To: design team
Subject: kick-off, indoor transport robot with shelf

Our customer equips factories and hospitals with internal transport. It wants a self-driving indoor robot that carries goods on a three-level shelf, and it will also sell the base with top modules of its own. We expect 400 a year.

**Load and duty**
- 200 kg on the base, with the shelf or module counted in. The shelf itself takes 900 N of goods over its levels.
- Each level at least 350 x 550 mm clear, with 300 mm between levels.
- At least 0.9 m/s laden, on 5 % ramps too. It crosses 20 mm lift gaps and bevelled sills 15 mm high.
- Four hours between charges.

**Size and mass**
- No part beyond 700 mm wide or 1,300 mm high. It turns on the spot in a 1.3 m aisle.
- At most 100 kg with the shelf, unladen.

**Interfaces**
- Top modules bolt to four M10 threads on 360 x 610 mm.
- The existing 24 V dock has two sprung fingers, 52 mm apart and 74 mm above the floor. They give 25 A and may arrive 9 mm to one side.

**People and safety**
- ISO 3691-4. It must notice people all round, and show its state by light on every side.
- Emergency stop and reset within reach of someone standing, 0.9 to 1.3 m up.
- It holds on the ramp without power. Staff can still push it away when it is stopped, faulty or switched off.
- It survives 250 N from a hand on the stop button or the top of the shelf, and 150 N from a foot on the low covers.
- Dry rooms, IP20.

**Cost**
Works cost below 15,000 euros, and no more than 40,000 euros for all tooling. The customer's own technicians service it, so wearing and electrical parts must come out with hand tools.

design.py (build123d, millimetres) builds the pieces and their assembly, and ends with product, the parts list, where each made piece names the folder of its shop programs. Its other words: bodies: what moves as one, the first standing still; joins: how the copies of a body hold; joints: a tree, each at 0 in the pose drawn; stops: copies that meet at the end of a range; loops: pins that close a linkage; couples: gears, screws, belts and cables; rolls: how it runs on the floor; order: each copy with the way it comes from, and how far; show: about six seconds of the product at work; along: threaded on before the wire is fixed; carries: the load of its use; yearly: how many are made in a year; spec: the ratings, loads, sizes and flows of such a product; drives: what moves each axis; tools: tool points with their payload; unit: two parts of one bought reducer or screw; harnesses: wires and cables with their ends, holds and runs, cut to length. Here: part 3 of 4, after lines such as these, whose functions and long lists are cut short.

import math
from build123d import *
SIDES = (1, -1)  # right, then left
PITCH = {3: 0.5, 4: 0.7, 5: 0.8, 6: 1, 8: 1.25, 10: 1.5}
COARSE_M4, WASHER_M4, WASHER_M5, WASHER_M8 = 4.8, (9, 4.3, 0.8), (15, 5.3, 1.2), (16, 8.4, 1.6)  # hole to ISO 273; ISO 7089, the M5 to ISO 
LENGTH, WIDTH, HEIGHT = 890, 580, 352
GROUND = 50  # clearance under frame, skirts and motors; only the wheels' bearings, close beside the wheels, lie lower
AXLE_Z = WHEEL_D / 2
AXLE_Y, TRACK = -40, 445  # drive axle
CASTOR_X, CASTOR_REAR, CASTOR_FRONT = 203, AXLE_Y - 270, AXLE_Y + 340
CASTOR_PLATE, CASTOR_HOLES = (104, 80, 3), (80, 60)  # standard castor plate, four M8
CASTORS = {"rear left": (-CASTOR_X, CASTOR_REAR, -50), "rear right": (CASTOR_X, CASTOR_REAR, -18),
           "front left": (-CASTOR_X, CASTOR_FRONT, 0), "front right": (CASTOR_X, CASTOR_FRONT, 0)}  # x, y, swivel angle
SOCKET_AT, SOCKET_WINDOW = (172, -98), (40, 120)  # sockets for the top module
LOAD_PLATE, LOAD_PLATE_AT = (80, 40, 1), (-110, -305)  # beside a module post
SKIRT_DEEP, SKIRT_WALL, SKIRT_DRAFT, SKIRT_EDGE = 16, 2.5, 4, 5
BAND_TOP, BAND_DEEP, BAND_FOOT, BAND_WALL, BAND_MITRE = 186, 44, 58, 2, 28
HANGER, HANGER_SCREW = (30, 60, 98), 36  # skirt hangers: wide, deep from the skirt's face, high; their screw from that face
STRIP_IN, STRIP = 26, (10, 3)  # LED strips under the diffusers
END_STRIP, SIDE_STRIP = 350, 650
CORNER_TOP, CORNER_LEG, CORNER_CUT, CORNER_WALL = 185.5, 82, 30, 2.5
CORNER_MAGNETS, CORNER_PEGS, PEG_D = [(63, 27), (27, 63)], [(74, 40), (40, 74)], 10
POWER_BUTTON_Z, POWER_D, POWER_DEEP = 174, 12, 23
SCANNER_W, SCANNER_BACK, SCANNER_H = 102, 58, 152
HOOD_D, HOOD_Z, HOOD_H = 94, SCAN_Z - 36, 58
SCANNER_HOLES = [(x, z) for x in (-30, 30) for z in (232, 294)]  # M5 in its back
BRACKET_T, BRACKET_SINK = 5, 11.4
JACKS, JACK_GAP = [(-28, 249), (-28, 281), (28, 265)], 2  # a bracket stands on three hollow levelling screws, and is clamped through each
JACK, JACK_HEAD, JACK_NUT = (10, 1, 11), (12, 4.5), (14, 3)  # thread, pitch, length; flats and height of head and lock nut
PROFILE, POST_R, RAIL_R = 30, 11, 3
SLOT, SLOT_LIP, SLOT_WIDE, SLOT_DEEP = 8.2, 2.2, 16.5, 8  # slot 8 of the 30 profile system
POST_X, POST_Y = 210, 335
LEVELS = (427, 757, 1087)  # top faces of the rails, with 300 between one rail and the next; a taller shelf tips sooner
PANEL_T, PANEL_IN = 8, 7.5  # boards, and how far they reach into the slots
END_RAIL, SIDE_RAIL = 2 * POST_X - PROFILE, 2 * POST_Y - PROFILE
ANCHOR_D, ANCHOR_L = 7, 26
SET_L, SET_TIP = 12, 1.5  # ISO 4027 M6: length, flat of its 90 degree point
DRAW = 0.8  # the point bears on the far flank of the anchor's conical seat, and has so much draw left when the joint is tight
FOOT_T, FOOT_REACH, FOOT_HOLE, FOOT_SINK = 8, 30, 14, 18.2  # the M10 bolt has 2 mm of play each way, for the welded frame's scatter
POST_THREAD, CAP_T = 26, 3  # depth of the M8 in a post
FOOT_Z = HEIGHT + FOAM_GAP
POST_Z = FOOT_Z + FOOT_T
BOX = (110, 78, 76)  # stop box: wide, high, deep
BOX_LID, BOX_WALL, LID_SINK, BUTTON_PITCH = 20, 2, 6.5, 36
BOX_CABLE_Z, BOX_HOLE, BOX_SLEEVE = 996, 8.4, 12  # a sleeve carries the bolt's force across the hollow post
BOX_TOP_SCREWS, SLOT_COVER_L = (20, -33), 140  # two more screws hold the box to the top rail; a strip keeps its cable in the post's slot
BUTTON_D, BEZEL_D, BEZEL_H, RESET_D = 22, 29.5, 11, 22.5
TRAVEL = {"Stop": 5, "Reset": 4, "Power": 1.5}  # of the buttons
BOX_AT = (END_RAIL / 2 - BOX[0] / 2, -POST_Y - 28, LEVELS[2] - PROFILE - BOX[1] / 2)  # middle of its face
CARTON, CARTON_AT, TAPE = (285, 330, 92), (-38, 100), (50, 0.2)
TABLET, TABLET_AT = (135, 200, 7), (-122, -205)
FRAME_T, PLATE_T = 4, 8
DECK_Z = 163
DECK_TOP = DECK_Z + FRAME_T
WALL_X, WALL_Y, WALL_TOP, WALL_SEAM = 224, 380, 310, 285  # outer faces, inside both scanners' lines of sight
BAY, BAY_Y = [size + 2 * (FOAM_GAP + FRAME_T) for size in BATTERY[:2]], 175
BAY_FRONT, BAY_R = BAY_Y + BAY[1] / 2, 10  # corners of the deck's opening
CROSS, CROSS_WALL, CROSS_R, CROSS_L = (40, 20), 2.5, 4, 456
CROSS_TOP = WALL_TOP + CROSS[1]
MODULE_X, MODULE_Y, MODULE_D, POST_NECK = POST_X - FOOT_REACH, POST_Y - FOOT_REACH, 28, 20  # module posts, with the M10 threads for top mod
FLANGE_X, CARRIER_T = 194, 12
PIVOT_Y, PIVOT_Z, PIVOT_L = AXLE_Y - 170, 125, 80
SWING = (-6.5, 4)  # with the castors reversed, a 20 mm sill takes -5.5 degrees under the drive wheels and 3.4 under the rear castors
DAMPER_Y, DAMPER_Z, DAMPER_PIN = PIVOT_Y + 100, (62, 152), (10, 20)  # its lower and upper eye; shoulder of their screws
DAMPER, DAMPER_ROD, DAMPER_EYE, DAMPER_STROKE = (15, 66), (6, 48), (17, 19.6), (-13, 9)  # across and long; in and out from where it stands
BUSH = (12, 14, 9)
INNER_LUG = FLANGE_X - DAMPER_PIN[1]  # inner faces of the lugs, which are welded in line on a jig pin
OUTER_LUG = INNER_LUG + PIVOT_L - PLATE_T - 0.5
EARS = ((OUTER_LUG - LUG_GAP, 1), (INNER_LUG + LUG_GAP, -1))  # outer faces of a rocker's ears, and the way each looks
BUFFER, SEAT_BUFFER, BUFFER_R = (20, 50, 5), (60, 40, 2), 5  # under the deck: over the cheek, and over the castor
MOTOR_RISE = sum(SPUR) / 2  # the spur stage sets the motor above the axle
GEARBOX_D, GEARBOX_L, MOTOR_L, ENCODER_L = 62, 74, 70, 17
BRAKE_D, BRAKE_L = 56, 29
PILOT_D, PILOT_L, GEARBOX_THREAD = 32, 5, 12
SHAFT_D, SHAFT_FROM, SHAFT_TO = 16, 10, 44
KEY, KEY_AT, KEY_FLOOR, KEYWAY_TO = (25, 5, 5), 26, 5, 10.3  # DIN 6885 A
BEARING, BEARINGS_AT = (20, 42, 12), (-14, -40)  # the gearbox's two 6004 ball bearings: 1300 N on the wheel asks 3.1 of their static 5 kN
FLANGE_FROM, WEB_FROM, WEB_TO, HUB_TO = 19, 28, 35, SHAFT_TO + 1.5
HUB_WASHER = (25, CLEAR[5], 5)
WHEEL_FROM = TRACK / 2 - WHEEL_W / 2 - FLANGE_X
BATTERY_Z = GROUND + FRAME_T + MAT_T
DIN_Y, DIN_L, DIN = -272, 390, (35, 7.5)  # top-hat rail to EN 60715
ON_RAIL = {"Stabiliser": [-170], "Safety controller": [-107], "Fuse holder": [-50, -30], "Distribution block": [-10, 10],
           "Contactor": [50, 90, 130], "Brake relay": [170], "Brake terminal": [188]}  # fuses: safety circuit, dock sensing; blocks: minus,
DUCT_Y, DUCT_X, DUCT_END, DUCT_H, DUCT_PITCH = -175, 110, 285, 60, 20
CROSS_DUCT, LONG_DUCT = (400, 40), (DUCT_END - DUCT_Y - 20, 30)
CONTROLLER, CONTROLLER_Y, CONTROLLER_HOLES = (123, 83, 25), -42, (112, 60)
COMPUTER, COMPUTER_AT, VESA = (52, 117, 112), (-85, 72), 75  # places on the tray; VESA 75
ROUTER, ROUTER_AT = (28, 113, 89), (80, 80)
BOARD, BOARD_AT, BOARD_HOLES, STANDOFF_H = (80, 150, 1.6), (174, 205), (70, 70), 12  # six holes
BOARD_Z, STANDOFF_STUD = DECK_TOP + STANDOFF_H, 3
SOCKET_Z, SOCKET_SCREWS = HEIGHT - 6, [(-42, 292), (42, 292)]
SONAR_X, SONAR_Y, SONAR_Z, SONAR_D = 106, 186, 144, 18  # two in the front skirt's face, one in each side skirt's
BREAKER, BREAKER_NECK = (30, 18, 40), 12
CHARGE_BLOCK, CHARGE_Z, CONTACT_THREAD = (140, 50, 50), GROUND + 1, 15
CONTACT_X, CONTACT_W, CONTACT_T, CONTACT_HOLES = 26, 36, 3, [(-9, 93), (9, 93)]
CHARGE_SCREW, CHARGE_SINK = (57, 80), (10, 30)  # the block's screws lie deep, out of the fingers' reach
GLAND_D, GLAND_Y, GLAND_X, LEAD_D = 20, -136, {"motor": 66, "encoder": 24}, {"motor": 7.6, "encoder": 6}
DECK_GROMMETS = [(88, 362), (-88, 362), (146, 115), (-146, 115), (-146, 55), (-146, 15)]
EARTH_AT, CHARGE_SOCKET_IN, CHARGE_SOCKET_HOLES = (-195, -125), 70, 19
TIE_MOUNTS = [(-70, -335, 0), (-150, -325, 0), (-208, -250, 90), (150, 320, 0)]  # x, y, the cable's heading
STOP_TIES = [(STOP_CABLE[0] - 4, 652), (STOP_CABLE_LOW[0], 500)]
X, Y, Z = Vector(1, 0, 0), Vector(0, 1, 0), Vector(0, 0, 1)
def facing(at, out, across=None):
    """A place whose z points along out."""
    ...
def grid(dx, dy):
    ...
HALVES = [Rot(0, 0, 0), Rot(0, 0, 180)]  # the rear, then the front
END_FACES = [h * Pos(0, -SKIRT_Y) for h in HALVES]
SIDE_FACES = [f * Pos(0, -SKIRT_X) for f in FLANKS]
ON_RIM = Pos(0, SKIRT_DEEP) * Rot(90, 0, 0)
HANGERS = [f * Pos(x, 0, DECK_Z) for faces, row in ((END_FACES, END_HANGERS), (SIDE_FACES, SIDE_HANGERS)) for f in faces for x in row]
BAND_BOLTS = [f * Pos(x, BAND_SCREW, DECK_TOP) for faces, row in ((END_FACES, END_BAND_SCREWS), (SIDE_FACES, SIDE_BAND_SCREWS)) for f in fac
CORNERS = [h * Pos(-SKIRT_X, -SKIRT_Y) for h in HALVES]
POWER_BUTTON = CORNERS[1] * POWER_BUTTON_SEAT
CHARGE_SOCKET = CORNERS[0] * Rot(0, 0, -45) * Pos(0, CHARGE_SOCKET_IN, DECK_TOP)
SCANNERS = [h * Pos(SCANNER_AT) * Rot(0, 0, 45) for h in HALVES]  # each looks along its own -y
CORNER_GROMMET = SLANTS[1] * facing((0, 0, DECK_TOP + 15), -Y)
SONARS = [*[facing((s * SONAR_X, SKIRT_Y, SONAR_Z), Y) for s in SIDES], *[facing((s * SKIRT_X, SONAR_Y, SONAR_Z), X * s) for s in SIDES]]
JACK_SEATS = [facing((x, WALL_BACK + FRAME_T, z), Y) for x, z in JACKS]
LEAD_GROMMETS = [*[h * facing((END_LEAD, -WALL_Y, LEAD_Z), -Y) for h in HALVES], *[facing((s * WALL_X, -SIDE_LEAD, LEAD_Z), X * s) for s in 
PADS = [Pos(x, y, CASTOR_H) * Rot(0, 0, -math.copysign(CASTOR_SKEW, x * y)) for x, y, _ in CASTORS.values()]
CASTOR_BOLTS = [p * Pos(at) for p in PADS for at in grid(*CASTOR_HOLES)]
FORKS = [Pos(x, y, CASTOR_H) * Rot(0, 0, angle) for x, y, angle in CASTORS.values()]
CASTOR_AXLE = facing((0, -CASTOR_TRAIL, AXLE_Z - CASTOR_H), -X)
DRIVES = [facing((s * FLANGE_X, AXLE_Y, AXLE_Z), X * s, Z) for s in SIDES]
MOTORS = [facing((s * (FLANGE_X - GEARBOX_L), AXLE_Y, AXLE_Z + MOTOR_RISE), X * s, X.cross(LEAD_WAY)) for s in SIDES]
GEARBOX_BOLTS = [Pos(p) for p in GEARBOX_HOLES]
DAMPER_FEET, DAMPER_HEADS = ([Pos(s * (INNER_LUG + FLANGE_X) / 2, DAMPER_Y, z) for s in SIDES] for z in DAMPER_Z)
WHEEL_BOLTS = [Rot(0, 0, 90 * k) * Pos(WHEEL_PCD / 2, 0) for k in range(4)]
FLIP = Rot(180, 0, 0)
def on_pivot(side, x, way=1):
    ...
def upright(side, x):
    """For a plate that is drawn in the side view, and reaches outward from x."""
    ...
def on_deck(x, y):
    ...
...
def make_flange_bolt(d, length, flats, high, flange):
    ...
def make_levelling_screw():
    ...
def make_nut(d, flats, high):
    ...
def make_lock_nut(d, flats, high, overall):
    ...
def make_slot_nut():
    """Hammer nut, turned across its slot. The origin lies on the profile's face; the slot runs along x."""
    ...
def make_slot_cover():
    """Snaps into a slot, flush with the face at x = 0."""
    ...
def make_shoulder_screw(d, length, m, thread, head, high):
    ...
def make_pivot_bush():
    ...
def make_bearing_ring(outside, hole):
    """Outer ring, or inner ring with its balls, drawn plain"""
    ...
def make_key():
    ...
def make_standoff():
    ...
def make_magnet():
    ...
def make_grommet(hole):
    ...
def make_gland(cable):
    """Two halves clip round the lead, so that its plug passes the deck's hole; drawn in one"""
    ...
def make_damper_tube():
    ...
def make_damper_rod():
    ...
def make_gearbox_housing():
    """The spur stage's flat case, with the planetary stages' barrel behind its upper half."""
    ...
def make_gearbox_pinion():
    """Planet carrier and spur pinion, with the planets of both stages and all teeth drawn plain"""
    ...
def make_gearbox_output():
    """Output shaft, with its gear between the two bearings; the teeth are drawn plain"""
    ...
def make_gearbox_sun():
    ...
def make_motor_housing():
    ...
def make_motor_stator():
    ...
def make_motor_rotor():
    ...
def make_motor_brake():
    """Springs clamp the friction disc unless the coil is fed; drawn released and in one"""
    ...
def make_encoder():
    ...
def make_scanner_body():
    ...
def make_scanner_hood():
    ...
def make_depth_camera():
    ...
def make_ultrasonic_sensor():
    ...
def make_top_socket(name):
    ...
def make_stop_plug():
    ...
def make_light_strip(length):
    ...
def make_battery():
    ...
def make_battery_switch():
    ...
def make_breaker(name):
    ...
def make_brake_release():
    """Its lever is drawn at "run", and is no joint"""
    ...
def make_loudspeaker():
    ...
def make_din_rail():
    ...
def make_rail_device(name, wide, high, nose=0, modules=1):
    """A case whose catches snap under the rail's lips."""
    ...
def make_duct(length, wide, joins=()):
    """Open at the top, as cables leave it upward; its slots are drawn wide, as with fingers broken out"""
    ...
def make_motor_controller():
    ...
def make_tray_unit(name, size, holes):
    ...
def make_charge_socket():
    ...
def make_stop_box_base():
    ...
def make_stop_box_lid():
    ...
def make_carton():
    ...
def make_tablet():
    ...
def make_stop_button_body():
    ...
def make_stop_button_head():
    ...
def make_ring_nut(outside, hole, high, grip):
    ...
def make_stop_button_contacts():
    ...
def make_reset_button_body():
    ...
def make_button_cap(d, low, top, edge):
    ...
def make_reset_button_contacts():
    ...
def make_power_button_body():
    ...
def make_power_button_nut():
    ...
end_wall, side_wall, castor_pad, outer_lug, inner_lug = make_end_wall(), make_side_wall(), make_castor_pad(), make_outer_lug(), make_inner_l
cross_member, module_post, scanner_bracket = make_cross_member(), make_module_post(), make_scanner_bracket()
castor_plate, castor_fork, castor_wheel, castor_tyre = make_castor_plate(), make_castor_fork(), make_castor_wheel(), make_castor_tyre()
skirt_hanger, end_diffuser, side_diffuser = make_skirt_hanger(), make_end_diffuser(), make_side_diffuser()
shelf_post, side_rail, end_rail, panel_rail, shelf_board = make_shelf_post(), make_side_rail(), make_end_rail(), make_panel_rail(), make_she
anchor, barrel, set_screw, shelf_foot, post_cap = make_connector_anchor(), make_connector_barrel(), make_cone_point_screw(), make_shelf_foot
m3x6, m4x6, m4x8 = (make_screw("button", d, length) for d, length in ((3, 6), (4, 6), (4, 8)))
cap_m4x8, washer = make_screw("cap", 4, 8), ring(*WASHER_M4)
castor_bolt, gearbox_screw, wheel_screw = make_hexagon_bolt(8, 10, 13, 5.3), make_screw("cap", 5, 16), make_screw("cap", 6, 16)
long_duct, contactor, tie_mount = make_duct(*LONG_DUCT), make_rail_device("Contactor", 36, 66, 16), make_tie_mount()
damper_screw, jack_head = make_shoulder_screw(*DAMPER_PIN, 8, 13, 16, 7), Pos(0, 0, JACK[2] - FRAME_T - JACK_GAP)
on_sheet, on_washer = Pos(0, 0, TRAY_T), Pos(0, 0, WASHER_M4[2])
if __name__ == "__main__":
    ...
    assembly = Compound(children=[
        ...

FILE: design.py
        Pos(0, BAY_Y) * make_battery_bay(),  # Battery bay-1
        *[p * Pos(0, 0, PLATE_T) * make_castor_spacer() for p in PADS[2:]],  # Castor spacer
        *[p * castor_pad for p in PADS[2:]],  # Castor pad
        *[on_pivot(s, OUTER_LUG) * outer_lug for s in SIDES],  # Outer lug
        *[on_pivot(s, INNER_LUG, -1) * inner_lug for s in SIDES],  # Inner lug
        *[upright(s, INNER_LUG - PLATE_T) * make_damper_lug() for s in SIDES],  # Damper lug
        *[h * Pos(0, -MODULE_Y, WALL_TOP + CROSS[1] / 2) * cross_member for h in HALVES],  # Cross member
        *[p * Pos(0, 0, CROSS_TOP) * module_post for p in MODULE_POSTS],  # Module post
        *[p * castor_plate for p in PADS],  # Castor plate
        *[f * castor_fork for f in FORKS],  # Castor fork
        *[f * CASTOR_AXLE * castor_wheel for f in FORKS],  # Castor wheel
        *[f * CASTOR_AXLE * castor_tyre for f in FORKS],  # Castor tyre
        *[p * Pos(0, 0, -CASTOR_PLATE[2]) * FLIP * castor_bolt for p in CASTOR_BOLTS],  # Castor bolt
        Pos() * make_right_carrier(),  # Right carrier-1
        Pos() * make_left_carrier(),  # Left carrier-1
        *[upright(s, FLANGE_X) * make_carrier_cheek() for s in SIDES],  # Carrier cheek
        *[on_pivot(s, x, -way) * make_carrier_ear() for s in SIDES for x, way in EARS],  # Carrier ear
        *[on_pivot(s, x, way) * make_pivot_bush() for s in SIDES for x, way in EARS],  # Pivot bush
        *[on_pivot(s, INNER_LUG) * make_shoulder_screw(BUSH[0], PIVOT_L, 10, 16, 18, 8) for s in SIDES],  # Pivot screw
        *[on_pivot(s, INNER_LUG - PLATE_T, -1) * make_nut(10, 16, 5) for s in SIDES],  # Pivot nut
        *[p * make_damper_tube() for p in DAMPER_HEADS],  # Damper tube
        *[p * make_damper_rod() for p in DAMPER_FEET],  # Damper rod
        *[facing((s * x, DAMPER_Y, z), X * (s * way)) * damper_screw for x, way, z in zip((FLANGE_X, INNER_LUG), (-1, 1), DAMPER_Z) for s in SIDES],  # Damper screw
        *[d * make_gearbox_housing() for d in DRIVES],  # Gearbox housing
        *[d * make_gearbox_output() for d in DRIVES],  # Gearbox output
        *[d * Pos(MOTOR_RISE, 0) * make_gearbox_pinion() for d in DRIVES],  # Gearbox pinion
        *[d * Pos(MOTOR_RISE, 0) * make_gearbox_sun() for d in DRIVES],  # Gearbox sun
        *[m * make_motor_housing() for m in MOTORS],  # Motor housing
        *[m * make_motor_stator() for m in MOTORS],  # Motor stator
        *[m * make_motor_rotor() for m in MOTORS],  # Motor rotor
        *[m * Pos(0, 0, -MOTOR_L) * make_motor_brake() for m in MOTORS],  # Motor brake
        *[m * Pos(0, 0, -MOTOR_L - BRAKE_L) * make_encoder() for m in MOTORS],  # Encoder
        *[d * facing((KEY_FLOOR, 0, KEY_AT), X, Z) * make_key() for d in DRIVES],  # Key
        *[d * Pos(0, 0, z) * make_bearing_ring(BEARING[1], 34.2) for d in DRIVES for z in BEARINGS_AT],  # Bearing outer ring
        *[d * Pos(0, 0, z) * make_bearing_ring(34, BEARING[0]) for d in DRIVES for z in BEARINGS_AT],  # Bearing inner ring
        *[d * p * Pos(0, 0, PLATE_T) * gearbox_screw for d in DRIVES for p in GEARBOX_BOLTS],  # Gearbox screw
        *[d * make_wheel_hub() for d in DRIVES],  # Wheel hub
        *[d * Pos(0, 0, HUB_TO) * make_hub_washer() for d in DRIVES],  # Hub washer
        *[d * Pos(0, 0, HUB_TO + HUB_WASHER[2]) * make_screw("cap", 5, 16) for d in DRIVES],  # Hub screw
        *[d * make_wheel_core() for d in DRIVES],  # Wheel core
        *[d * Pos(0, 0, WHEEL_FROM) * make_wheel_tread() for d in DRIVES],  # Wheel tread
        *[d * p * Pos(0, 0, WEB_TO) * wheel_screw for d in DRIVES for p in WHEEL_BOLTS],  # Wheel screw
        *[Pos(s * (FLANGE_X + PLATE_T / 2), AXLE_Y, DECK_Z - BUFFER[2]) * make_buffer() for s in SIDES],  # Buffer
        *[Pos(s * CASTOR_X, CASTOR_REAR, DECK_Z - SEAT_BUFFER[2]) * make_seat_buffer() for s in SIDES],  # Seat buffer
        *[p * make_scanner_body() for p in SCANNERS],  # Scanner body
        *[p * Pos(0, 0, HOOD_Z) * make_scanner_hood() for p in SCANNERS],  # Scanner hood
        *[p * Pos(0, SCANNER_BACK) * scanner_bracket for p in SCANNERS],  # Scanner bracket
        *[p * facing((x, SCANNER_BACK + BRACKET_T - 0.1, z), Y) * make_screw("countersunk", 5, 12) for p in SCANNERS for x, z in SCANNER_HOLES],  # Scanner screw
        *[p * seat * jack_head * make_levelling_screw() for p in SCANNERS for seat in JACK_SEATS],  # Levelling screw
        *[p * seat * make_nut(JACK[0], *JACK_NUT) for p in SCANNERS for seat in JACK_SEATS],  # Levelling nut
        *[p * seat * jack_head * Pos(0, 0, JACK_HEAD[1]) * make_screw("cap", 4, 20) for p in SCANNERS for seat in JACK_SEATS],  # Bracket screw
        CAMERA_BRACKET * make_camera_bracket(),  # Camera bracket-1
        CAMERA_BRACKET * CAMERA_SEAT * make_depth_camera(),  # Depth camera-1
        *[CAMERA_BRACKET * CAMERA_SEAT * p * on_sheet * m3x6 for p in CAMERA_BOLTS],  # Camera screw
        *[CAMERA_BRACKET * p * FLIP * on_sheet * m4x6 for p in CAMERA_FEET],  # Camera bracket screw
        *[p * make_ultrasonic_sensor() for p in SONARS],  # Ultrasonic sensor
        *[p * Pos(0, 0, -SKIRT_WALL) * FLIP * make_nut(SONAR_D, 24, 4) for p in SONARS],  # Ultrasonic nut
        Pos(0, BAY_FRONT) * make_charge_block(),  # Charge block-1
        *[Pos(0, BAY_FRONT + CHARGE_BLOCK[1] - CHARGE_SINK[1]) * p * washer for p in CHARGE_BOLTS],  # Charge block washer
        *[Pos(0, BAY_FRONT + CHARGE_BLOCK[1] - CHARGE_SINK[1]) * p * on_washer * make_screw("cap", 4, 25) for p in CHARGE_BOLTS],  # Charge block screw
        *[Pos(s * CONTACT_X, BAY_FRONT + CHARGE_BLOCK[1]) * make_charge_contact() for s in SIDES],  # Charge contact
        *[Pos(0, BAY_FRONT + CONTACT_T) * p * make_screw("button", 5, 16) for p in CONTACT_BOLTS],  # Contact screw
        *[p * make_screw("button", 5, 12) for p in TERMINALS],  # Terminal screw
        *[p * Pos(0, 0, -CONTACT_T) * FLIP * make_lock_nut(5, 8, 4.7, 6.2) for p in TERMINALS],  # Terminal nut
        CHARGE_SOCKET * make_charge_socket(),  # Charge socket-1
        *[p * Pos(0, 0, 13) * make_screw("cap", 3, 16) for p in DECK_TAPS["socket"][1]],  # Charge socket screw
        Pos(0, BAY_Y, GROUND + FRAME_T) * make_battery_mat(),  # Battery mat-1
        *[p * make_battery_pad() for p in BATTERY_PADS],  # Battery pad
        Pos(0, BAY_Y, BATTERY_Z) * make_battery(),  # Battery-1
        on_deck(0, BAY_Y) * make_battery_strap(),  # Battery strap-1
        *[p * on_sheet * m4x6 for p in DECK_TAPS["strap"][1]],  # Strap screw
        on_deck(*EARTH_AT) * washer,  # Earth washer-1
        on_deck(*EARTH_AT) * on_washer * m4x6,  # Earth screw-1
        SIDE_WALLS[0] * ROUND_SEAT * make_loudspeaker(),  # Loudspeaker-1
        Pos() * make_service_panel(),  # Service panel-1
        *[p * Pos(0, 0, -2 * FRAME_T) * FLIP * washer for p in DECK_TAPS["service"][1]],  # Service panel washer
        *[p * Pos(0, 0, -2 * FRAME_T) * FLIP * on_washer * cap_m4x8 for p in DECK_TAPS["service"][1]],  # Service panel screw
        SWITCH_SEAT * make_battery_switch(),  # Battery switch-1
        BREAKER_SEATS["Main breaker"] * make_breaker("Main breaker"),  # Main breaker-1
        BREAKER_SEATS["Electronics breaker"] * make_breaker("Electronics breaker"),  # Electronics breaker-1
        BREAKER_SEATS["Brake breaker"] * make_breaker("Brake breaker"),  # Brake breaker-1
        BREAKER_SEATS["Brake release"] * make_brake_release(),  # Brake release-1
        *[p * Pos(0, 0, -FRAME_T) * FLIP * make_nut(BREAKER_NECK, 14, 3) for p in BREAKER_SEATS.values()],  # Breaker nut
        *[seat * p * on_sheet * m4x6 for seat in (SIDE_WALLS[0] * ROUND_SEAT, SWITCH_SEAT) for p in ROUND_BOLTS],  # Flange screw
        on_deck(0, DIN_Y) * make_din_rail(),  # DIN rail-1
        *[p * Pos(0, 0, 1) * washer for p in DECK_TAPS["rail"][1]],  # Rail washer
        *[p * Pos(0, 0, 1) * on_washer * m4x6 for p in DECK_TAPS["rail"][1]],  # Rail screw
        *[p * make_rail_device("Stabiliser", 32, 102) for p in RAIL_PLACES["Stabiliser"]],  # Stabiliser
        *[p * make_rail_device("Safety controller", 90, 115, modules=4) for p in RAIL_PLACES["Safety controller"]],  # Safety controller
        *[p * make_rail_device("Fuse holder", 18, 62, 16) for p in RAIL_PLACES["Fuse holder"]],  # Fuse holder
        *[p * make_rail_device("Distribution block", 18, 55) for p in RAIL_PLACES["Distribution block"]],  # Distribution block
        *[p * contactor for p in RAIL_PLACES["Contactor"]],  # Contactor
        *[p * make_rail_device("Brake relay", 22.5, 66, 16) for p in RAIL_PLACES["Brake relay"]],  # Brake relay
        *[p * make_rail_device("Brake terminal", 12, 48) for p in RAIL_PLACES["Brake terminal"]],  # Brake terminal

        DUCTS[0] * make_duct(*CROSS_DUCT, joins=(-DUCT_X, DUCT_X)),  # Cross duct-1
        *[d * long_duct for d in DUCTS[1:]],  # Long duct
        *[p * on_sheet * m4x6 for p in DECK_TAPS["duct"][1]],  # Duct screw
        on_deck(0, CONTROLLER_Y) * make_motor_controller(),  # Motor controller-1
        *[p * on_sheet * m4x6 for p in DECK_TAPS["controller"][1]],  # Controller screw
        TRAY * make_computer_tray(),  # Computer tray-1
        TRAY * Pos(0, *COMPUTER_AT) * make_tray_unit("Computer", COMPUTER, COMPUTER_HOLES),  # Computer-1
        TRAY * Pos(0, *ROUTER_AT) * make_tray_unit("Router", ROUTER, ROUTER_HOLES),  # Router-1
        *[TRAY * p * on_sheet * m4x8 for p in TRAY_HOLES],  # Computer screw
        *[p * on_sheet * m4x6 for p in DECK_TAPS["tray"][1]],  # Tray screw
        Pos(*BOARD_AT, BOARD_Z) * make_interface_board(),  # Interface board-1
        *[p * make_standoff() for p in DECK_TAPS["board"][1]],  # Standoff
        *[p * Pos(0, 0, STANDOFF_H + BOARD[2]) * m3x6 for p in DECK_TAPS["board"][1]],  # Board screw
        Pos(*SOCKET_AT, SOCKET_Z) * make_socket_plate(),  # Socket plate-1
        *[SIDE_WALLS[0] * p * on_sheet * m4x6 for p in SOCKET_BOLTS],  # Socket plate screw
        SOCKET_PLACES["Stop socket"] * make_top_socket("Stop socket"),  # Stop socket-1
        SOCKET_PLACES["Stop socket"] * FLIP * on_sheet * make_nut(16, 19, 3),  # Stop socket nut-1
        SOCKET_PLACES["Module socket"] * make_top_socket("Module socket"),  # Module socket-1
        SOCKET_PLACES["Module socket"] * FLIP * on_sheet * make_nut(20, 24, 3),  # Module socket nut-1
        SOCKET_PLACES["Network socket"] * make_top_socket("Network socket"),  # Network socket-1
        SOCKET_PLACES["Network socket"] * FLIP * on_sheet * make_nut(24, 28, 3),  # Network socket nut-1
        *[p * make_gland(LEAD_D["motor"]) for p in GLANDS[:2]],  # Motor gland
        *[p * make_gland(LEAD_D["encoder"]) for p in GLANDS[2:]],  # Encoder gland
        *[p * Pos(0, 0, -FRAME_T) * FLIP * make_nut(GLAND_D, 26, 5) for p in GLANDS],  # Gland nut
        *[p * make_grommet(20) for p in [on_deck(*at) for at in DECK_GROMMETS] + [h * CORNER_GROMMET for h in HALVES]],  # Large grommet
        *[p * make_grommet(12) for p in LEAD_GROMMETS],  # Small grommet
        *[p * tie_mount for p in MOUNTS],  # Tie mount
        END_FACES[0] * ON_RIM * make_rear_skirt(),  # Rear skirt-1
        END_FACES[1] * ON_RIM * make_front_skirt(),  # Front skirt-1
        SIDE_FACES[0] * ON_RIM * make_side_skirt(),  # Side skirt-1
        SIDE_FACES[1] * ON_RIM * make_service_skirt(),  # Service skirt-1
        *[p * skirt_hanger for p in HANGERS],  # Skirt hanger
        *[p * Pos(0, HANGER_SCREW, -FRAME_T) * FLIP * cap_m4x8 for p in HANGERS],  # Skirt screw
        *[f * Pos(0, STRIP_IN, DECK_TOP) * make_light_strip(END_STRIP) for f in END_FACES],  # End light strip
        *[f * Pos(0, STRIP_IN, DECK_TOP) * make_light_strip(SIDE_STRIP) for f in SIDE_FACES],  # Side light strip
        *[f * end_diffuser for f in END_FACES],  # End diffuser
        *[f * side_diffuser for f in SIDE_FACES],  # Side diffuser
        *[p * Pos(0, 0, BAND_WALL) * m4x6 for p in BAND_BOLTS],  # Diffuser screw
        CORNERS[0] * make_corner_cover(),  # Corner cover-1
        CORNERS[1] * make_button_corner_cover(),  # Button corner cover-1
        *[c * Pos(x, y, DECK_TOP) * make_magnet() for c in CORNERS for x, y in CORNER_MAGNETS],  # Magnet
        POWER_BUTTON * make_power_button_body(),  # Power button body-1
        POWER_BUTTON * make_button_cap(9, -1, 1.8, 0.25),  # Power button head-1
        POWER_BUTTON * Pos(0, 0, 2 - CORNER_WALL) * make_power_button_nut(),  # Power button nut-1
        Pos() * make_top_cover(),  # Top cover-1
        *[p * Pos(0, 0, HEIGHT) * make_cover_ring() for p in MODULE_POSTS],  # Cover ring
        Pos(*LOAD_PLATE_AT, HEIGHT) * make_load_plate(),  # Load plate-1
        *[p * shelf_foot for p in FEET],  # Shelf foot
        *[p * Pos(0, 0, FOOT_SINK / 2 - 1.12 * 8) * FLIP * make_screw("countersunk", 8, 30) for p in FEET],  # Foot screw
        *[p * make_flange_bolt(10, 25, 15, 9.2, 22.3) for p in FOOT_BOLTS],  # Foot bolt
        POSTS[0] * Pos(0, 0, POST_Z) * make_stop_box_post(),  # Stop box post-1
        *[p * Pos(0, 0, POST_Z) * shelf_post for p in POSTS[1:]],  # Shelf post
        *[p * Pos(0, 0, LEVELS[2]) * post_cap for p in POSTS],  # Post cap
        *[p * side_rail for p in SIDE_RAILS],  # Side rail
        *[p * end_rail for p in END_RAILS],  # End rail
        *[p * panel_rail for p in PANEL_RAILS],  # Panel rail
        *[p * anchor for p in ANCHORS],  # Connector anchor
        *[p * barrel for p in BARRELS],  # Connector barrel
        *[p * Pos(0, 0, SET_L + DRAW - (PROFILE - SET_TIP) / 2) * set_screw for p in BARRELS],  # Connector screw
        Pos(0, 0, LEVEL_Z[0] - SLOT / 2) * make_bottom_board(),  # Bottom board-1
        *[Pos(0, 0, z - SLOT / 2) * shelf_board for z in LEVEL_Z[1:]],  # Shelf board
        facing((0, PANEL_T / 2 - POST_Y, LEVELS[0] - SLOT_DEEP), -Y) * make_lower_panel(),  # Lower panel-1
        facing((0, PANEL_T / 2 + POST_Y, LEVELS[1] - SLOT_DEEP), -Y) * make_upper_panel(),  # Upper panel-1
        STOP_BOX * make_stop_box_base(),  # Stop box base-1
        STOP_BOX * make_stop_box_lid(),  # Stop box lid-1
        *[STOP_BOX * p * Pos(0, 0, -LID_SINK) * make_screw("cap", 3, 20) for p in LID_BOLTS],  # Lid screw
        POSTS[0] * Pos(0, 0, POST_Z) * BOX_BOLT_SEAT * make_screw("button", 8, 45),  # Stop box screw-1
        POSTS[0] * Pos(0, 0, POST_Z) * BOX_BOLT_SEAT * FLIP * ring(BOX_SLEEVE, BOX_HOLE, PROFILE),  # Stop box sleeve-1
        BOX_SIDE * ring(*WASHER_M8),  # Stop box washer-1
        BOX_SIDE * Pos(0, 0, WASHER_M8[2]) * make_lock_nut(8, 13, 6.8, 9.2),  # Stop box nut-1
        *[p * make_slot_nut() for p in BOX_TOPS],  # Slot nut
        *[p * Pos(0, 0, BOX_WALL) * ring(*WASHER_M5) for p in BOX_TOPS],  # Slot washer
        *[p * Pos(0, 0, BOX_WALL + WASHER_M5[2]) * make_screw("button", 5, 10) for p in BOX_TOPS],  # Slot screw
        Pos(END_RAIL / 2, -POST_Y, BOX_AT[2] - BOX[1] / 2 - 1 - SLOT_COVER_L) * make_slot_cover(),  # Slot cover-1
        STOP_BUTTON * make_stop_button_body(),  # Stop button body-1
        STOP_BUTTON * make_stop_button_head(),  # Stop button head-1
        STOP_BUTTON * make_stop_button_contacts(),  # Stop button contacts-1
        STOP_BUTTON * make_ring_nut(29, BUTTON_D, 6, 1.45),  # Stop button nut-1
        RESET_BUTTON * make_reset_button_body(),  # Reset button body-1
        RESET_BUTTON * make_button_cap(RESET_D, TRAVEL["Reset"] + 1.2, BEZEL_H, 0.8),  # Reset button head-1
        RESET_BUTTON * make_reset_button_contacts(),  # Reset button contacts-1
        RESET_BUTTON * make_ring_nut(28, BUTTON_D + 0.1, 5, 1),  # Reset button nut-1
        STOP_PLUG * make_stop_plug(),  # Stop plug-1
        Pos(*CARTON_AT, TRAY_TOP) * make_carton(),  # Carton-1
        Pos(*TABLET_AT, TRAY_TOP) * make_tablet(),  # Tablet-1
    ])


# ================================================================ Pieces
def xyz(v):
    return [round(c, 3) for c in v]


def way_of(place):
    return Plane(place).z_dir


def copies(name, last, first=1):
    return [f"{name}-{k}" for k in range(first, last + 1)]


def nth(name, each, k):
    """The k-th set of so many copies."""
    return copies(name, each * k, each * (k - 1) + 1)


def threads(places, d, depth, pitch=None, male=False):
    return [{"male": male, "d": d, "pitch": pitch or PITCH[d], "from": xyz(p.position), "to": xyz(p.position - way_of(p) * depth)} for p in places]


def made(material, finish, **more):
    return {"material": material, "finish": finish, **more}


def bought(name, material, finish, grams, **more):
    return {"bought": name, "material": material, "finish": finish, "grams": grams, **more}


def with_nut(name, nut, sold_as, material, finish, grams, d, pitch, deep, nut_high, more=()):
    """A unit with a threaded barrel, and the nut that comes with it."""
    return {name: bought(sold_as, material, finish, grams, threads=[*threads([Pos()], d, deep, pitch, male=True), *more]),
            nut: bought(sold_as, material, finish, 3, threads=threads([FLIP], d, nut_high, pitch))}


STEEL, STRONG_STEEL, ALUMINIUM, SHEET, EXTRUDED = "mild steel S235", "structural steel S355", "aluminium 6061-T6", "aluminium 5052-H32", "aluminium 6063-T6"
BLACK, GREY, BLUE, WHITE, ANODISED = "black paint", "#3a3c40 plastic", "#6aaaff plastic", "white paint", "aluminium"
CASTOR = "swivel castor, 145 high, top plate 104 x 80, 125 x 32 polyurethane, ball bearings, 150 kg"
GEARMOTOR = ("brushless servo motor 24 V 200 W 3000 rpm with offset planetary and spur gearbox 18:1 for wheel drives, spring-applied brake 1 N m "
             "and a double encoder (incremental with Hall tracks; separate sin/cos safety system, PL d)")
DAMPER_UNIT = "hydraulic damper 15 x 22 stroke, 99 between eyes 10 x 20; at 0.05 m/s 150 N out and 800 N in, where its relief valve opens"
LEVELLER = "hollow levelling screw M10 x 1 with lock nut, for an M4 clamping screw"
SCANNER = "safety laser scanner 270 degrees, 24 V 6 W (SICK S300)"
STOP = "emergency stop button 22 mm, 40 mm head, twist release, 2 NC"
RESET = "industrial push button 22 mm, momentary, flush, 1 NO"
POWER = "panel push button 12 mm, momentary, flush, 2 A"
GLAND = "split cable gland M20 x 1.5, for leads with plugs, with lock nut"
ENCLOSURE = "push button enclosure 110 x 78, two holes, yellow lid"
CONNECTOR = "concealed clamp connector for profile 30, slot 8"

MADE = {
    "Deck plate": made(STEEL, BLACK, threads=[t for d, places in DECK_TAPS.values() for t in threads([Pos(0, 0, -DECK_Z) * p for p in places], d, FRAME_T)]),
    "End wall": made(STEEL, BLACK, threads=threads([SCANNERS[0] * p for p in JACK_SEATS], JACK[0], FRAME_T, JACK[1])),
    "Side wall": made(STEEL, BLACK, threads=threads(SIDE_WALL_TAPS, 4, FRAME_T)),
    "Battery bay": made(STEEL, BLACK, threads=threads([Pos(0, BAY[1] / 2) * p for p in CHARGE_BOLTS], 4, FRAME_T)),
    "Castor spacer": made(STEEL, BLACK),
    "Castor pad": made(STEEL, BLACK, threads=threads([Pos(p) * FLIP for p in grid(*CASTOR_HOLES)], 8, PLATE_T)),
    "Outer lug": made(STEEL, BLACK),
    "Inner lug": made(STEEL, BLACK, threads=threads([FLIP], 10, PLATE_T)),
    "Damper lug": made(STEEL, BLACK, threads=threads([Pos(DAMPER_Y, DAMPER_Z[1], PLATE_T)], 8, PLATE_T)),
    "Cross member": made(STEEL, BLACK),
    "Module post": made(STEEL, BLACK, threads=threads([Pos(0, 0, FOOT_Z - CROSS_TOP)], 10, FOOT_Z - CROSS_TOP + CROSS_WALL)),
    "Scanner bracket": made(STEEL, "zinc steel", threads=threads([facing((x, BRACKET_T, z), Y) for x, z in JACKS], 4, BRACKET_T)),
    **{name: made(STRONG_STEEL, BLACK, threads=[t for p in bolts for t in threads([p * FLIP], 8, seat_thickness(p.position.Y))])
       for name, bolts in (("Right carrier", CASTOR_BOLTS[4:8]), ("Left carrier", CASTOR_BOLTS[:4]))},
    "Carrier cheek": made(STRONG_STEEL, BLACK, threads=threads([Pos(DAMPER_Y, DAMPER_Z[0], PLATE_T)], 8, PLATE_T)),
    "Carrier ear": made(STRONG_STEEL, BLACK),
    "Wheel hub": made("steel C45", "zinc steel", threads=threads([p * Pos(0, 0, WEB_FROM) for p in WHEEL_BOLTS], 6, WEB_FROM - FLANGE_FROM)),
    "Hub washer": made(STRONG_STEEL, "zinc steel"),
    "Wheel core": made(ALUMINIUM, "aluminium"),
    "Wheel tread": made("TPU", "#55585c plastic"),
    "Buffer": made("rubber NR", "black rubber"),
    "Seat buffer": made("rubber NR", "black rubber"),
    "Battery mat": made("rubber EPDM", "black rubber"),
    "Battery pad": made("foam", "black foam"),
    "Battery strap": made(SHEET, "aluminium"),
    "Computer tray": made(SHEET, "aluminium"),
    "Socket plate": made(STEEL, BLACK),
    "Service panel": made(STEEL, BLACK, threads=threads([SWITCH_SEAT * p for p in ROUND_BOLTS], 4, FRAME_T)),
    "Camera bracket": made(SHEET, "aluminium"),
    "Charge block": made("acetal (POM)", "black plastic", threads=threads(CONTACT_BOLTS, 5, CONTACT_THREAD)),
    "Charge contact": made("copper", "nickel"),
    "Interface board": made("FR4", "green"),
    "Top cover": made("ABS", GREY),
    "Cover ring": made("foam", "black foam"),
    "Load plate": made(SHEET, "aluminium"),
    "Rear skirt": made("ABS", GREY),
    "Front skirt": made("ABS", GREY),
    "Side skirt": made("ABS", GREY),
    "Service skirt": made("ABS", GREY),
    "Skirt hanger": made(STEEL, BLACK),
    "Corner cover": made("ABS", GREY),
    "Button corner cover": made("ABS", GREY),
    "End diffuser": made("PC", BLUE),
    "Side diffuser": made("PC", BLUE),
    "Shelf foot": made(STEEL, "zinc steel"),
    "Shelf post": made(EXTRUDED, ANODISED, threads=threads([FLIP], 8, POST_THREAD)),
    "Stop box post": made(EXTRUDED, ANODISED, threads=threads([FLIP], 8, POST_THREAD)),
    "Side rail": made(EXTRUDED, ANODISED),
    "End rail": made(EXTRUDED, ANODISED),
    "Panel rail": made(EXTRUDED, ANODISED),
    "Shelf board": made("plywood", WHITE),
    "Bottom board": made("plywood", WHITE),
    "Lower panel": made("plywood", WHITE),
    "Upper panel": made("plywood", WHITE)}

# The screws of castors, drive units, dampers, scanners, skirts and shelf go in with medium thread locker, which is not listed as a join
STANDARD = {
    "ISO4017 M8x10": ["Castor bolt"], "ISO4762 M6x16": ["Wheel screw"], "ISO4762 M5x16": ["Hub screw", "Gearbox screw"],
    "ISO10642 M8x30": ["Foot screw"], "ISO4762 M3x16": ["Charge socket screw"], "ISO10642 M5x12": ["Scanner screw"],
    "ISO7380 M3x6": ["Camera screw", "Board screw"], "ISO7380 M4x8": ["Computer screw"], "ISO4762 M4x8": ["Service panel screw", "Skirt screw"], "ISO4762 M4x20": ["Bracket screw"],
    "ISO7380 M4x6": ["Camera bracket screw", "Flange screw", "Duct screw", "Controller screw", "Tray screw", "Socket plate screw", "Diffuser screw",
                     "Strap screw", "Earth screw", "Rail screw"],
    "ISO7380 M5x10": ["Slot screw"], "ISO7380 M5x12": ["Terminal screw"], "ISO7380 M5x16": ["Contact screw"], "ISO4762 M4x25": ["Charge block screw"],
    "ISO4035 M10": ["Pivot nut"], "ISO7040 M8": ["Stop box nut"], "ISO7040 M5": ["Terminal nut"],
    "ISO7089 M8": ["Stop box washer"], "ISO7089 M4": ["Rail washer", "Earth washer", "Charge block washer", "Service panel washer"],
    "MAGNET 10x3": ["Magnet"]}

BOUGHT = {
    **{name: {"bought": size} for size, names in STANDARD.items() for name in names},
    "Lid screw": {"bought": "ISO4762 M3x20", "finish": "blackened steel"},
    "Stop box screw": {"bought": "ISO7380 M8x45", "finish": "blackened steel"},
    "Stop box sleeve": bought("spacer sleeve 12 x 8.4 x 30", "mild steel", "zinc steel", 13.5),
    "Connector screw": bought("set screw M6 x 12 with cone point, ISO 4027, 45H", "hardened steel", "zinc steel", 1.9, threads=threads([Pos()], 6, SET_L - 3 + SET_TIP / 2, male=True)),
    "Foot bolt": bought("hex flange bolt M10 x 25, class 8.8, DIN 6921", "steel", "zinc steel", 30, threads=threads([Pos(0, 0, -3)], 10, 22, male=True)),
    **with_nut("Levelling screw", "Levelling nut", LEVELLER, "steel", "zinc steel", 9, *JACK, JACK_NUT[1]),
    "Breaker nut": bought("panel nut M12 x 1", "brass", "nickel", 1.5, threads=threads([FLIP], BREAKER_NECK, 3, 1)),
    "Slot washer": bought("large washer M5, ISO 7093", "mild steel", "zinc steel", 1.5),
    "Slot nut": bought("hammer nut M5 for slot 8", "mild steel", "zinc steel", 3.4, threads=threads([Pos(0, 0, 1.5 - SLOT_LIP)], 5, 5.5)),
    "Slot cover": bought("snap-in cover strip for slot 8", "PP", "light grey plastic", 2, flexible=True),
    "Castor plate": bought(CASTOR, "mild steel", BLACK, 300),
    "Castor fork": bought(CASTOR, "mild steel", BLACK, 420),
    "Castor wheel": bought(CASTOR, "PA6", "#26272a plastic", 300),
    "Castor tyre": bought(CASTOR, "polyurethane", "#46484b plastic", 120),
    "Pivot bush": bought("flanged plain bush 12 x 14 x 9, flange 20, plastic", "filled pa6 with solid lubricant", "dark grey plastic", 0.8),
    "Pivot screw": bought(f"shoulder screw {BUSH[0]} x {PIVOT_L}, M10, ISO 7379, 12.9", "alloy steel 12.9", "blackened steel", 94, threads=threads([Pos(0, 0, -3)], 10, 13, male=True)),
    "Damper tube": bought(DAMPER_UNIT, "steel", BLACK, 70),
    "Damper rod": bought(DAMPER_UNIT, "steel", "chrome", 25),
    "Damper screw": bought("shoulder screw 10 x 20, M8, ISO 7379, 12.9", "alloy steel 12.9", "blackened steel", 26, threads=threads([Pos(0, 0, -3)], 8, 10, male=True)),
    "Gearbox housing": bought(GEARMOTOR, "steel", "blackened steel", 1150, threads=threads(GEARBOX_BOLTS, 5, GEARBOX_THREAD)),
    "Gearbox output": bought(GEARMOTOR, "hardened steel", "bright steel", 260, threads=threads([Pos(0, 0, SHAFT_TO)], 5, 12.5)),
    "Gearbox pinion": bought(GEARMOTOR, "hardened steel", "bright steel", 290),
    "Gearbox sun": bought(GEARMOTOR, "hardened steel", "bright steel", 17),
    "Bearing outer ring": bought(GEARMOTOR, "hardened steel", "bright steel", 30),
    "Bearing inner ring": bought(GEARMOTOR, "hardened steel", "bright steel", 39),
    "Motor housing": bought(GEARMOTOR, "aluminium", BLACK, 220),
    "Motor stator": bought(GEARMOTOR, "electrical steel", "copper", 520),
    "Motor rotor": bought(GEARMOTOR, "steel", "bright steel", 290),
    "Motor brake": bought(GEARMOTOR, "steel", "blackened steel", 380),
    "Encoder": bought(GEARMOTOR, "PA6", "black plastic", 90),
    "Key": bought("parallel key DIN6885 A 5 x 5 x 25, steel C45", "steel C45", "bright steel", 4.7),
    "Scanner body": bought(SCANNER, "aluminium", "#e8c410 paint", 1050, threads=threads([facing((x, SCANNER_BACK, z), Y) for x, z in SCANNER_HOLES], 5, 8)),
    "Scanner hood": bought(SCANNER, "PC", "black plastic", 150),
    "Depth camera": bought("stereo depth camera 90 x 25 x 25, USB 5 V 2.5 W", "aluminium", "aluminium", 72, threads=threads(CAMERA_BOLTS, 3, 5)),
    **with_nut("Ultrasonic sensor", "Ultrasonic nut", "ultrasonic distance sensor M18, 5 V 0.1 W", "PBT", "black plastic", 12, SONAR_D, 1, 16, 4),
    **with_nut("Stop socket", "Stop socket nut", "panel socket M12 A, 8 poles, 30 V 2 A", "brass", "nickel", 20, 16, 1.5, 16, 3, threads([Pos(0, 0, 4)], 12, 9, 1)),
    **with_nut("Module socket", "Module socket nut", "panel socket M16, 4 poles, 60 V 5 A", "brass", "nickel", 28, 20, 1, 16, 3),
    **with_nut("Network socket", "Network socket nut", "RJ45 panel coupler, Cat6, M24", "PA6", "black plastic", 16, 24, 1.5, 16, 3),
    **with_nut("Motor gland", "Gland nut", GLAND, "PA6", "black plastic", 11, GLAND_D, 1.5, 10, 5),
    **with_nut("Encoder gland", "Gland nut", GLAND, "PA6", "black plastic", 11, GLAND_D, 1.5, 10, 5),
    "Power button body": bought(POWER, "stainless steel 304", "stainless steel", 5, threads=threads([Pos()], POWER_D, 12, 0.75, male=True)),
    "Power button head": bought(POWER, "stainless steel 304", "stainless steel", 0.8),
    "Power button nut": bought(POWER, "nickel brass", "nickel", 1.1, threads=threads([Pos(0, 0, -2)], POWER_D, 3, 0.75)),
    "Stop button body": bought(STOP, "PA6", "black plastic", 14, threads=threads([Pos(0, 0, -0.5)], BUTTON_D, 12.5, 1.5, male=True)),
    "Stop button head": bought(STOP, "PA6", "#b01e23 plastic", 14),
    "Stop button nut": bought(STOP, "PA6", "grey plastic", 4, threads=threads([Pos(0, 0, -BOX_WALL)], BUTTON_D, 6, 1.5)),
    "Stop button contacts": bought(STOP, "PA6", "grey plastic", 28),
    "Reset button body": bought(RESET, "PA66", "black plastic", 12, threads=threads([Pos(0, 0, -1)], BUTTON_D, 13, 1.5, male=True)),
    "Reset button head": bought(RESET, "PC", "#9a98a8 plastic", 2.5),
    "Reset button nut": bought(RESET, "PA66", "grey plastic", 3, threads=threads([Pos(0, 0, -BOX_WALL)], BUTTON_D, 5, 1.5)),
    "Reset button contacts": bought(RESET, "PA66", "grey plastic", 19),
    "Stop box base": bought(ENCLOSURE, "PC", "black plastic", 85, threads=threads([p * Pos(0, 0, -BOX_LID) for p in LID_BOLTS], 3, 8)),
    "Stop box lid": bought(ENCLOSURE, "PC", "#dcd02c plastic", 42),
    "Stop plug": bought("cable plug M12 A, 8 poles, angled, 30 V 2 A", "PA6", "black plastic", 20, threads=threads([Pos()], 12, 8, 1, male=True)),
    "Charge socket": bought("battery charging connector, 2 poles 50 A and 2 pilot contacts", "PC", "red plastic", 45),
    "Battery": bought("lithium-ion battery 24 V 40 Ah, cased, with protection board (BMS on CAN), shunt, fuse and thermistor", "ABS", "#24509a plastic", 8000),
    "Battery switch": bought("battery disconnect switch 48 V 100 A, panel mount", "PA6", "red plastic", 170),
    "Loudspeaker": bought("full-range loudspeaker 54 x 54 x 30, 8 ohm, 5 W", "steel", BLACK, 120),
    "DIN rail": bought("top-hat rail EN 60715 35 x 7.5, 390 long", "mild steel", "zinc steel", 140),
    "Stabiliser": bought("DC/DC converter 18 to 32 V in, 24 V 5 A out, rail mount", "aluminium", "#5b6f8c paint", 430),
    "Safety controller": bought("modular safety controller 24 V 8 W, PL e, with sin/cos speed monitor for two axes and Ethernet gateway, rail mount", "PC", "#e8c410 plastic", 620),
    "Fuse holder": bought("fuse holder with quick-acting fuse 2 A, rail mount", "PA6", "white plastic", 55),
    "Electronics breaker": bought("DC circuit breaker 60 V 6 A, push to reset, panel mount", "PA6", "black plastic", 40, threads=threads([Pos()], BREAKER_NECK, 10, 1, male=True)),
    "Main breaker": bought("DC circuit breaker 60 V 30 A, push to reset, panel mount", "PA6", "black plastic", 45, threads=threads([Pos()], BREAKER_NECK, 10, 1, male=True)),
    "Brake breaker": bought("DC circuit breaker 60 V 2 A, push to reset, panel mount", "PA6", "black plastic", 40, threads=threads([Pos()], BREAKER_NECK, 10, 1, male=True)),
    "Brake release": bought("toggle switch with locking lever, 1 NO 1 NC, 30 V 6 A, panel mount", "PA6", "black plastic", 35, threads=threads([Pos()], BREAKER_NECK, 10, 1, male=True)),
    "Distribution block": bought("distribution terminal block 7 x 6 mm2, 57 A, rail mount", "PA6", "grey plastic", 80),
    "Brake terminal": bought("terminal block, 2 potentials of 4 x 1.5 mm2, with varistor, rail mount", "PA6", "grey plastic", 35),
    "Contactor": bought("DC contactor 63 A with mirror contact, coil 24 V 3 W with suppressor, rail mount", "PA6", "light grey plastic", 260),
    "Brake relay": bought("force-guided relay 2 NO 1 NC 6 A, coil 24 V 1 W with suppressor, rail mount", "PA6", "light grey plastic", 120),
    "Cross duct": bought("slotted wiring duct 40 x 60, 400 long", "PVC", "grey plastic", 80),
    "Long duct": bought("slotted wiring duct 30 x 60, 440 long", "PVC", "grey plastic", 80),
    "Motor controller": bought("two-channel brushless motor controller 24 V, 2 x 30 A, CAN, safe torque off", "aluminium", "#2d3038 paint", 400),
    "Computer": bought("small computer 117 x 112 x 52, 24 V 30 W", "aluminium", "#70747a paint", 650, threads=threads(COMPUTER_HOLES, 4, 8)),
    "Router": bought("wireless router 2.4 and 5 GHz, inner aerials, 24 V 6 W", "ABS", "white plastic", 220, threads=threads(ROUTER_HOLES, 4, 8)),
    "Standoff": bought("hexagon standoff M3 x 12, male-female, short stud", "brass", "nickel", 2.4,
                       threads=threads([Pos()], 3, STANDOFF_STUD, male=True) + threads([Pos(0, 0, STANDOFF_H)], 3, 7)),
    "Large grommet": bought("nylon snap-in grommet for a 20 mm hole, 4 mm panel", "PA6", "black plastic", 0.9, flexible=True),
    "Small grommet": bought("nylon snap-in grommet for a 12 mm hole, 4 mm panel", "PA6", "black plastic", 0.5, flexible=True),
    "Tie mount": bought("self-adhesive cable tie mount 19 x 19", "PA6", "white plastic", 1),
    "End light strip": bought("RGB LED strip 24 V 2.5 W, self-adhesive, 350 long", "polyimide", "white plastic", 8),
    "Side light strip": bought("RGB LED strip 24 V 4.7 W, self-adhesive, 650 long", "polyimide", "white plastic", 15),
    "Post cap": bought("barbed end cap for rounded profile 30 x 30", "PA6", "black plastic", 3),
    "Connector anchor": bought(CONNECTOR, "steel", "zinc steel", 12),
    "Connector barrel": bought(CONNECTOR, "steel", "zinc steel", 12, threads=threads([Pos()], 6, (PROFILE - ANCHOR_D) / 2)),
    "Carton": bought("carton of goods 285 x 330 x 92", "card", "#a08458 paint", 1500, prop=True),
    "Tablet": bought("tablet 135 x 200", "glass", "#4b4440 plastic", 300, prop=True)}

# ================================================================ Bodies and joints
BODIES, JOINTS = {"frame": ["Deck plate-1"]}, []
for k, (side, s) in enumerate(zip(("right", "left"), SIDES), 1):
    own = lambda *names: [f"{name}-{k}" for name in names]
    BODIES[f"{side} arm"] = [f"{side.title()} carrier-1", *own("Carrier cheek", "Damper screw", "Gearbox housing", "Motor housing", "Motor stator", "Motor brake", "Encoder"),
                             *nth("Carrier ear", 2, k), *nth("Pivot bush", 2, k), *nth("Bearing outer ring", 2, k), *nth("Gearbox screw", 4, k)]
    BODIES[f"{side} wheel"] = [*own("Gearbox output", "Key", "Wheel hub", "Hub washer", "Hub screw", "Wheel core", "Wheel tread"),
                               *nth("Bearing inner ring", 2, k), *nth("Wheel screw", 4, k)]
    BODIES[f"{side} rotor"] = own("Motor rotor", "Gearbox sun")
    BODIES[f"{side} pinion"], BODIES[f"{side} damper tube"], BODIES[f"{side} damper rod"] = own("Gearbox pinion"), own("Damper tube"), own("Damper rod")
    JOINTS += [{"name": f"{side} rocker", "type": "hinge", "on": "frame", "moves": f"{side} arm", "at": [s * (INNER_LUG + OUTER_LUG) / 2, PIVOT_Y, PIVOT_Z], "axis": [-1, 0, 0],
                "range": list(SWING)},  # the floor moves it: one of its wheels rises as the other drops
               {"name": f"{side} wheel", "type": "hinge", "on": f"{side} arm", "moves": f"{side} wheel", "at": [s * TRACK / 2, AXLE_Y, AXLE_Z], "axis": [-1, 0, 0]},
               *[{"name": f"{side} {shaft}", "type": "hinge", "on": f"{side} arm", "moves": f"{side} {shaft}", "at": xyz(MOTORS[k - 1].position), "axis": [-1, 0, 0]}
                 for shaft in ("pinion", "rotor")],
               {"name": f"{side} damper eye", "type": "hinge", "on": "frame", "moves": f"{side} damper tube", "at": xyz(DAMPER_HEADS[k - 1].position), "axis": [1, 0, 0]},
               {"name": f"{side} damper", "type": "slide", "on": f"{side} damper tube", "moves": f"{side} damper rod", "at": xyz(DAMPER_FEET[k - 1].position), "axis": [0, 0, -1],
                "range": list(DAMPER_STROKE)}]
for k, (corner, fork) in enumerate(zip(CASTORS, FORKS), 1):
    BODIES[f"{corner} fork"], BODIES[f"{corner} castor"] = [f"Castor fork-{k}"], [f"Castor wheel-{k}", f"Castor tyre-{k}"]
    row, side = corner.split()
    bearer = f"{side} arm" if row == "rear" else "frame"
    BODIES[bearer] += [f"Castor plate-{k}", *nth("Castor bolt", 4, k)]
    JOINTS += [{"name": f"{corner} swivel", "type": "hinge", "on": bearer, "moves": f"{corner} fork", "at": xyz(fork.position), "axis": [0, 0, 1]},
               {"name": f"{corner} castor", "type": "hinge", "on": f"{corner} fork", "moves": f"{corner} castor",
                "at": xyz((fork * CASTOR_AXLE).position), "axis": list(way_of(fork * CASTOR_AXLE))}]
# The stop button latches when pressed and is freed by a twist; only its stroke is a joint
for name, place in (("Stop", STOP_BUTTON), ("Reset", RESET_BUTTON), ("Power", POWER_BUTTON)):
    button = f"{name.lower()} button"
    BODIES[button] = [f"{name} button head-1"]
    JOINTS.append({"name": button, "type": "slide", "on": "frame", "moves": button, "at": xyz(place.position), "axis": list(-way_of(place)), "range": [0, TRAVEL[name]]})

POST_NAMES = ["Stop box post-1", *copies("Shelf post", 3)]
BOARD_NAMES = ["Bottom board-1", *copies("Shelf board", 2)]
RAIL_NAMES = [*copies("Side rail", 6), *copies("End rail", 2), *copies("Panel rail", 4)]
SKIRT_HANGERS = {"Rear skirt-1": copies("Skirt hanger", 2), "Front skirt-1": copies("Skirt hanger", 4, 3),
                "Side skirt-1": copies("Skirt hanger", 7, 5), "Service skirt-1": copies("Skirt hanger", 10, 8)}
SKIRT_SONARS = {"Front skirt-1": (1, 2), "Side skirt-1": (3,), "Service skirt-1": (4,)}
GROMMETS = [*copies("Large grommet", len(DECK_GROMMETS) + 2), *copies("Small grommet", 4)]
DECK_TIES = copies("Tie mount", len(MOUNTS) - len(STOP_TIES) - 1, len(TIE_MOUNTS) + 1)  # under the deck
*PANEL_TIES, BOX_TIE = copies("Tie mount", len(MOUNTS), len(MOUNTS) - len(STOP_TIES))
LIGHT_STRIPS = [*copies("End light strip", 2), *copies("Side light strip", 2)]


def post_at(place):
    return min(zip(POST_NAMES, POSTS), key=lambda post: (post[1].position - place.position).length)[0]

JOINS = [
    # MAG stitch welds; the bay is welded from outside, under the deck, so that no bead meets the battery
    *[[c, "Deck plate-1", "weld"] for c in ("Battery bay-1", *copies("Damper lug", 2), *copies("Castor spacer", 2), *copies("Outer lug", 2), *copies("Inner lug", 2),
                                            *copies("End wall", 2), *copies("Side wall", 2))],
    *[[f"Castor pad-{k}", f"Castor spacer-{k}", "weld"] for k in (1, 2)],
    *[[a, b, "weld"] for a in copies("End wall", 2) for b in copies("Side wall", 2)],
    *[[f"Cross member-{k}", c, "weld"] for k in (1, 2) for c in (f"End wall-{k}", *nth("Module post", 2, k))],
    *[[c, f"{side} carrier-1", "weld"] for k, side in ((1, "Right"), (2, "Left")) for c in (f"Carrier cheek-{k}", *nth("Carrier ear", 2, k))],  # unbroken fillets
    *[[f"Pivot bush-{k}", f"Carrier ear-{k}", "press"] for k in range(1, 5)],
    *[[f"Wheel tread-{k}", f"Wheel core-{k}", "overmould"] for k in (1, 2)],
    *[[c, sheet, "snap"] for c, sheet in zip(GROMMETS, ["Deck plate-1"] * len(DECK_GROMMETS) + copies("End wall", 2) * 2 + copies("Side wall", 2))],
    *[[c, "Deck plate-1", "glue"] for c in copies("Buffer", 2) + copies("Seat buffer", 2)],
    *[[c, "Battery bay-1", "glue"] for c in ("Battery mat-1", *copies("Battery pad", 4))], ["Battery pad-5", "Battery strap-1", "glue"],
    *[[c, "DIN rail-1", "snap"] for name, row in ON_RAIL.items() for c in copies(name, len(row))],
    *[[c, "Deck plate-1", "glue"] for c in LIGHT_STRIPS + copies("Tie mount", len(TIE_MOUNTS)) + DECK_TIES],
    *[[c, "Lower panel-1", "glue"] for c in PANEL_TIES], [BOX_TIE, "Stop box base-1", "glue"], ["Slot cover-1", "Stop box post-1", "snap"],
    *[[c, skirt_copy, "glue"] for skirt_copy, hangers in SKIRT_HANGERS.items() for c in hangers],
    *[[c, cover, "glue"] for k, cover in ((1, "Corner cover-1"), (2, "Button corner cover-1")) for c in nth("Magnet", 2, k)],
    *[[c, "Deck plate-1", "magnet"] for c in copies("Magnet", 4)],
    *[[f"Post cap-{k}", post, "press"] for k, post in enumerate(POST_NAMES, 1)],
    # a connector's set screw draws the anchor in, which clamps the post's lips between its head and the rail's end
    *[[f"Connector anchor-{k}", post_at(place), "clamp"] for k, place in enumerate(ANCHORS, 1)],
    ["Load plate-1", "Top cover-1", "glue"],
    ["Carton-1", "Shelf board-2", "rests"], ["Tablet-1", "Shelf board-2", "rests"]]


# ================================================================ Order of assembly
def put(names, way=None, travel=40):
    step = {"put": [names] if isinstance(names, str) else names}
    return step if way is None else {**step, "from": [round(c, 5) for c in way], "travel": travel}


def lead(names, *moves):
    """By several straight moves, from its place outward."""
    return {**put(names), "path": [xyz(move) for move in moves]}


def each(names, places, travel=20):
    """Each copy along its own axis."""
    return [put(name, way_of(place), travel) for name, place in zip(names, places)]


def group(name, steps, way, travel):
    return [{"group": name, "steps": steps}, put("@" + name, way, travel)]


def drive_steps(side, s, k):
    """A rocker is welded, reamed and built up on the bench, lifted between its lugs and pinned; nothing is preloaded."""
    out = X * s
    gearmotor = [*[f"{name}-{k}" for name in ("Gearbox housing", "Gearbox output", "Gearbox pinion", "Gearbox sun", "Motor housing", "Motor stator", "Motor rotor", "Motor brake", "Encoder")],
                 *nth("Bearing outer ring", 2, k), *nth("Bearing inner ring", 2, k)]
    bench = [put(f"{side} carrier-1"), put(nth("Carrier ear", 2, k), -Z), put(f"Carrier cheek-{k}", -Z),
             put(f"Pivot bush-{2 * k - 1}", out, 15), put(f"Pivot bush-{2 * k}", -out, 15), put(gearmotor, -out, 120),
             put(nth("Gearbox screw", 4, k), out), put(f"Key-{k}", Z, 10), put(f"Wheel hub-{k}", out, 60), put(f"Hub washer-{k}", out), put(f"Hub screw-{k}", out),
             put(f"@{side} wheel", out), put(nth("Wheel screw", 4, k), out), put([f"Damper tube-{k}", f"Damper rod-{k}"], -out), put(f"Damper screw-{k}", -out)]
    return [{"group": f"{side} wheel", "steps": [put(f"Wheel core-{k}"), {**put(f"Wheel tread-{k}"), "in_place": "poured"}]},  # the tread is injected round its core
            put([f"Buffer-{k}", f"Seat buffer-{k}"], -Z), *group(f"{side} drive", bench, -Z, 120), put(f"Pivot screw-{k}", out, 130), put(f"Pivot nut-{k}", -out, 12),
            put(f"Damper screw-{k + 2}", out, 130)]


def skirt_steps(name, hangers, inward):
    sonars = [step for k in SKIRT_SONARS.get(name, ()) for step in (put(f"Ultrasonic sensor-{k}", -inward), put(f"Ultrasonic nut-{k}", inward))]
    return group(name.lower(), [put(name), *sonars, put(hangers, inward)], -inward, 70)


def level_steps(level):
    """Four rails with their connectors are pushed on the board; the level slides down the posts' slots and is locked."""
    rails = [(n, name, place) for n, (name, place) in enumerate(zip(RAIL_NAMES, SIDE_RAILS + END_RAILS + PANEL_RAILS)) if abs(place.position.Z - LEVEL_Z[level]) < 1]
    ends = [k for n, _, _ in rails for k in (2 * n, 2 * n + 1)]
    nuts = [put(name, X, 120) for name in copies("Slot nut", 2)[::-1] if level == 2]
    bench = [put(BOARD_NAMES[level]), *[put(name, Vector(place.position.X, place.position.Y).normalized()) for _, name, place in rails], *nuts,
             *[put(f"Connector barrel-{k + 1}", way_of(BARRELS[k])) for k in ends], *[put(f"Connector anchor-{k + 1}", -way_of(ANCHORS[k])) for k in ends]]
    return [*group(f"level {level + 1}", bench, Z, LEVELS[2] - LEVELS[level] + 50), *[put(f"Connector screw-{k + 1}", way_of(BARRELS[k]), 20) for k in ends]]


def button_steps(name):
    return [put([f"{name} button body-1", f"{name} button head-1"], -Y), put(f"{name} button nut-1", Y), put(f"{name} button contacts-1", Y)]


def castor_steps(k, pad, fork):
    axle = way_of(fork * CASTOR_AXLE)
    aside = [axle * math.copysign(25, axle.dot((pad * Pos(p)).position - pad.position)) for p in grid(*CASTOR_HOLES)]
    return [put([f"Castor {part}-{k}" for part in ("plate", "fork", "wheel", "tyre")], -Z),
            *[lead(bolt, -Z * 11, move, -ABOVE) for bolt, move in zip(nth("Castor bolt", 4, k), aside)]]


ABOVE = Z * 190
INWARD = [Plane(p).y_dir for p in SCANNERS]
ORDER = [
    put("Deck plate-1"), put(copies("Inner lug", 2), -Z), put(copies("Outer lug", 2), -Z), put(copies("Castor spacer", 2), -Z), put(copies("Castor pad", 2), -Z),
    put("Battery bay-1", -Z), put(copies("Damper lug", 2), -Z),
    put(copies("End wall", 2), Z), put(copies("Side wall", 2), Z, 160), put(copies("Cross member", 2), Z), put(copies("Module post", 4), Z),
    put(copies("Motor gland", 2) + copies("Encoder gland", 4), Z), put(copies("Gland nut", len(GLANDS)), -Z), put(GROMMETS[:len(DECK_GROMMETS)], Z),
    *each(GROMMETS[len(DECK_GROMMETS):], [h * CORNER_GROMMET for h in HALVES] + LEAD_GROMMETS),
    *drive_steps("Right", 1, 1), *drive_steps("Left", -1, 2),
    *[step for k, (pad, fork) in enumerate(zip(PADS, FORKS), 1) for step in castor_steps(k, pad, fork)],
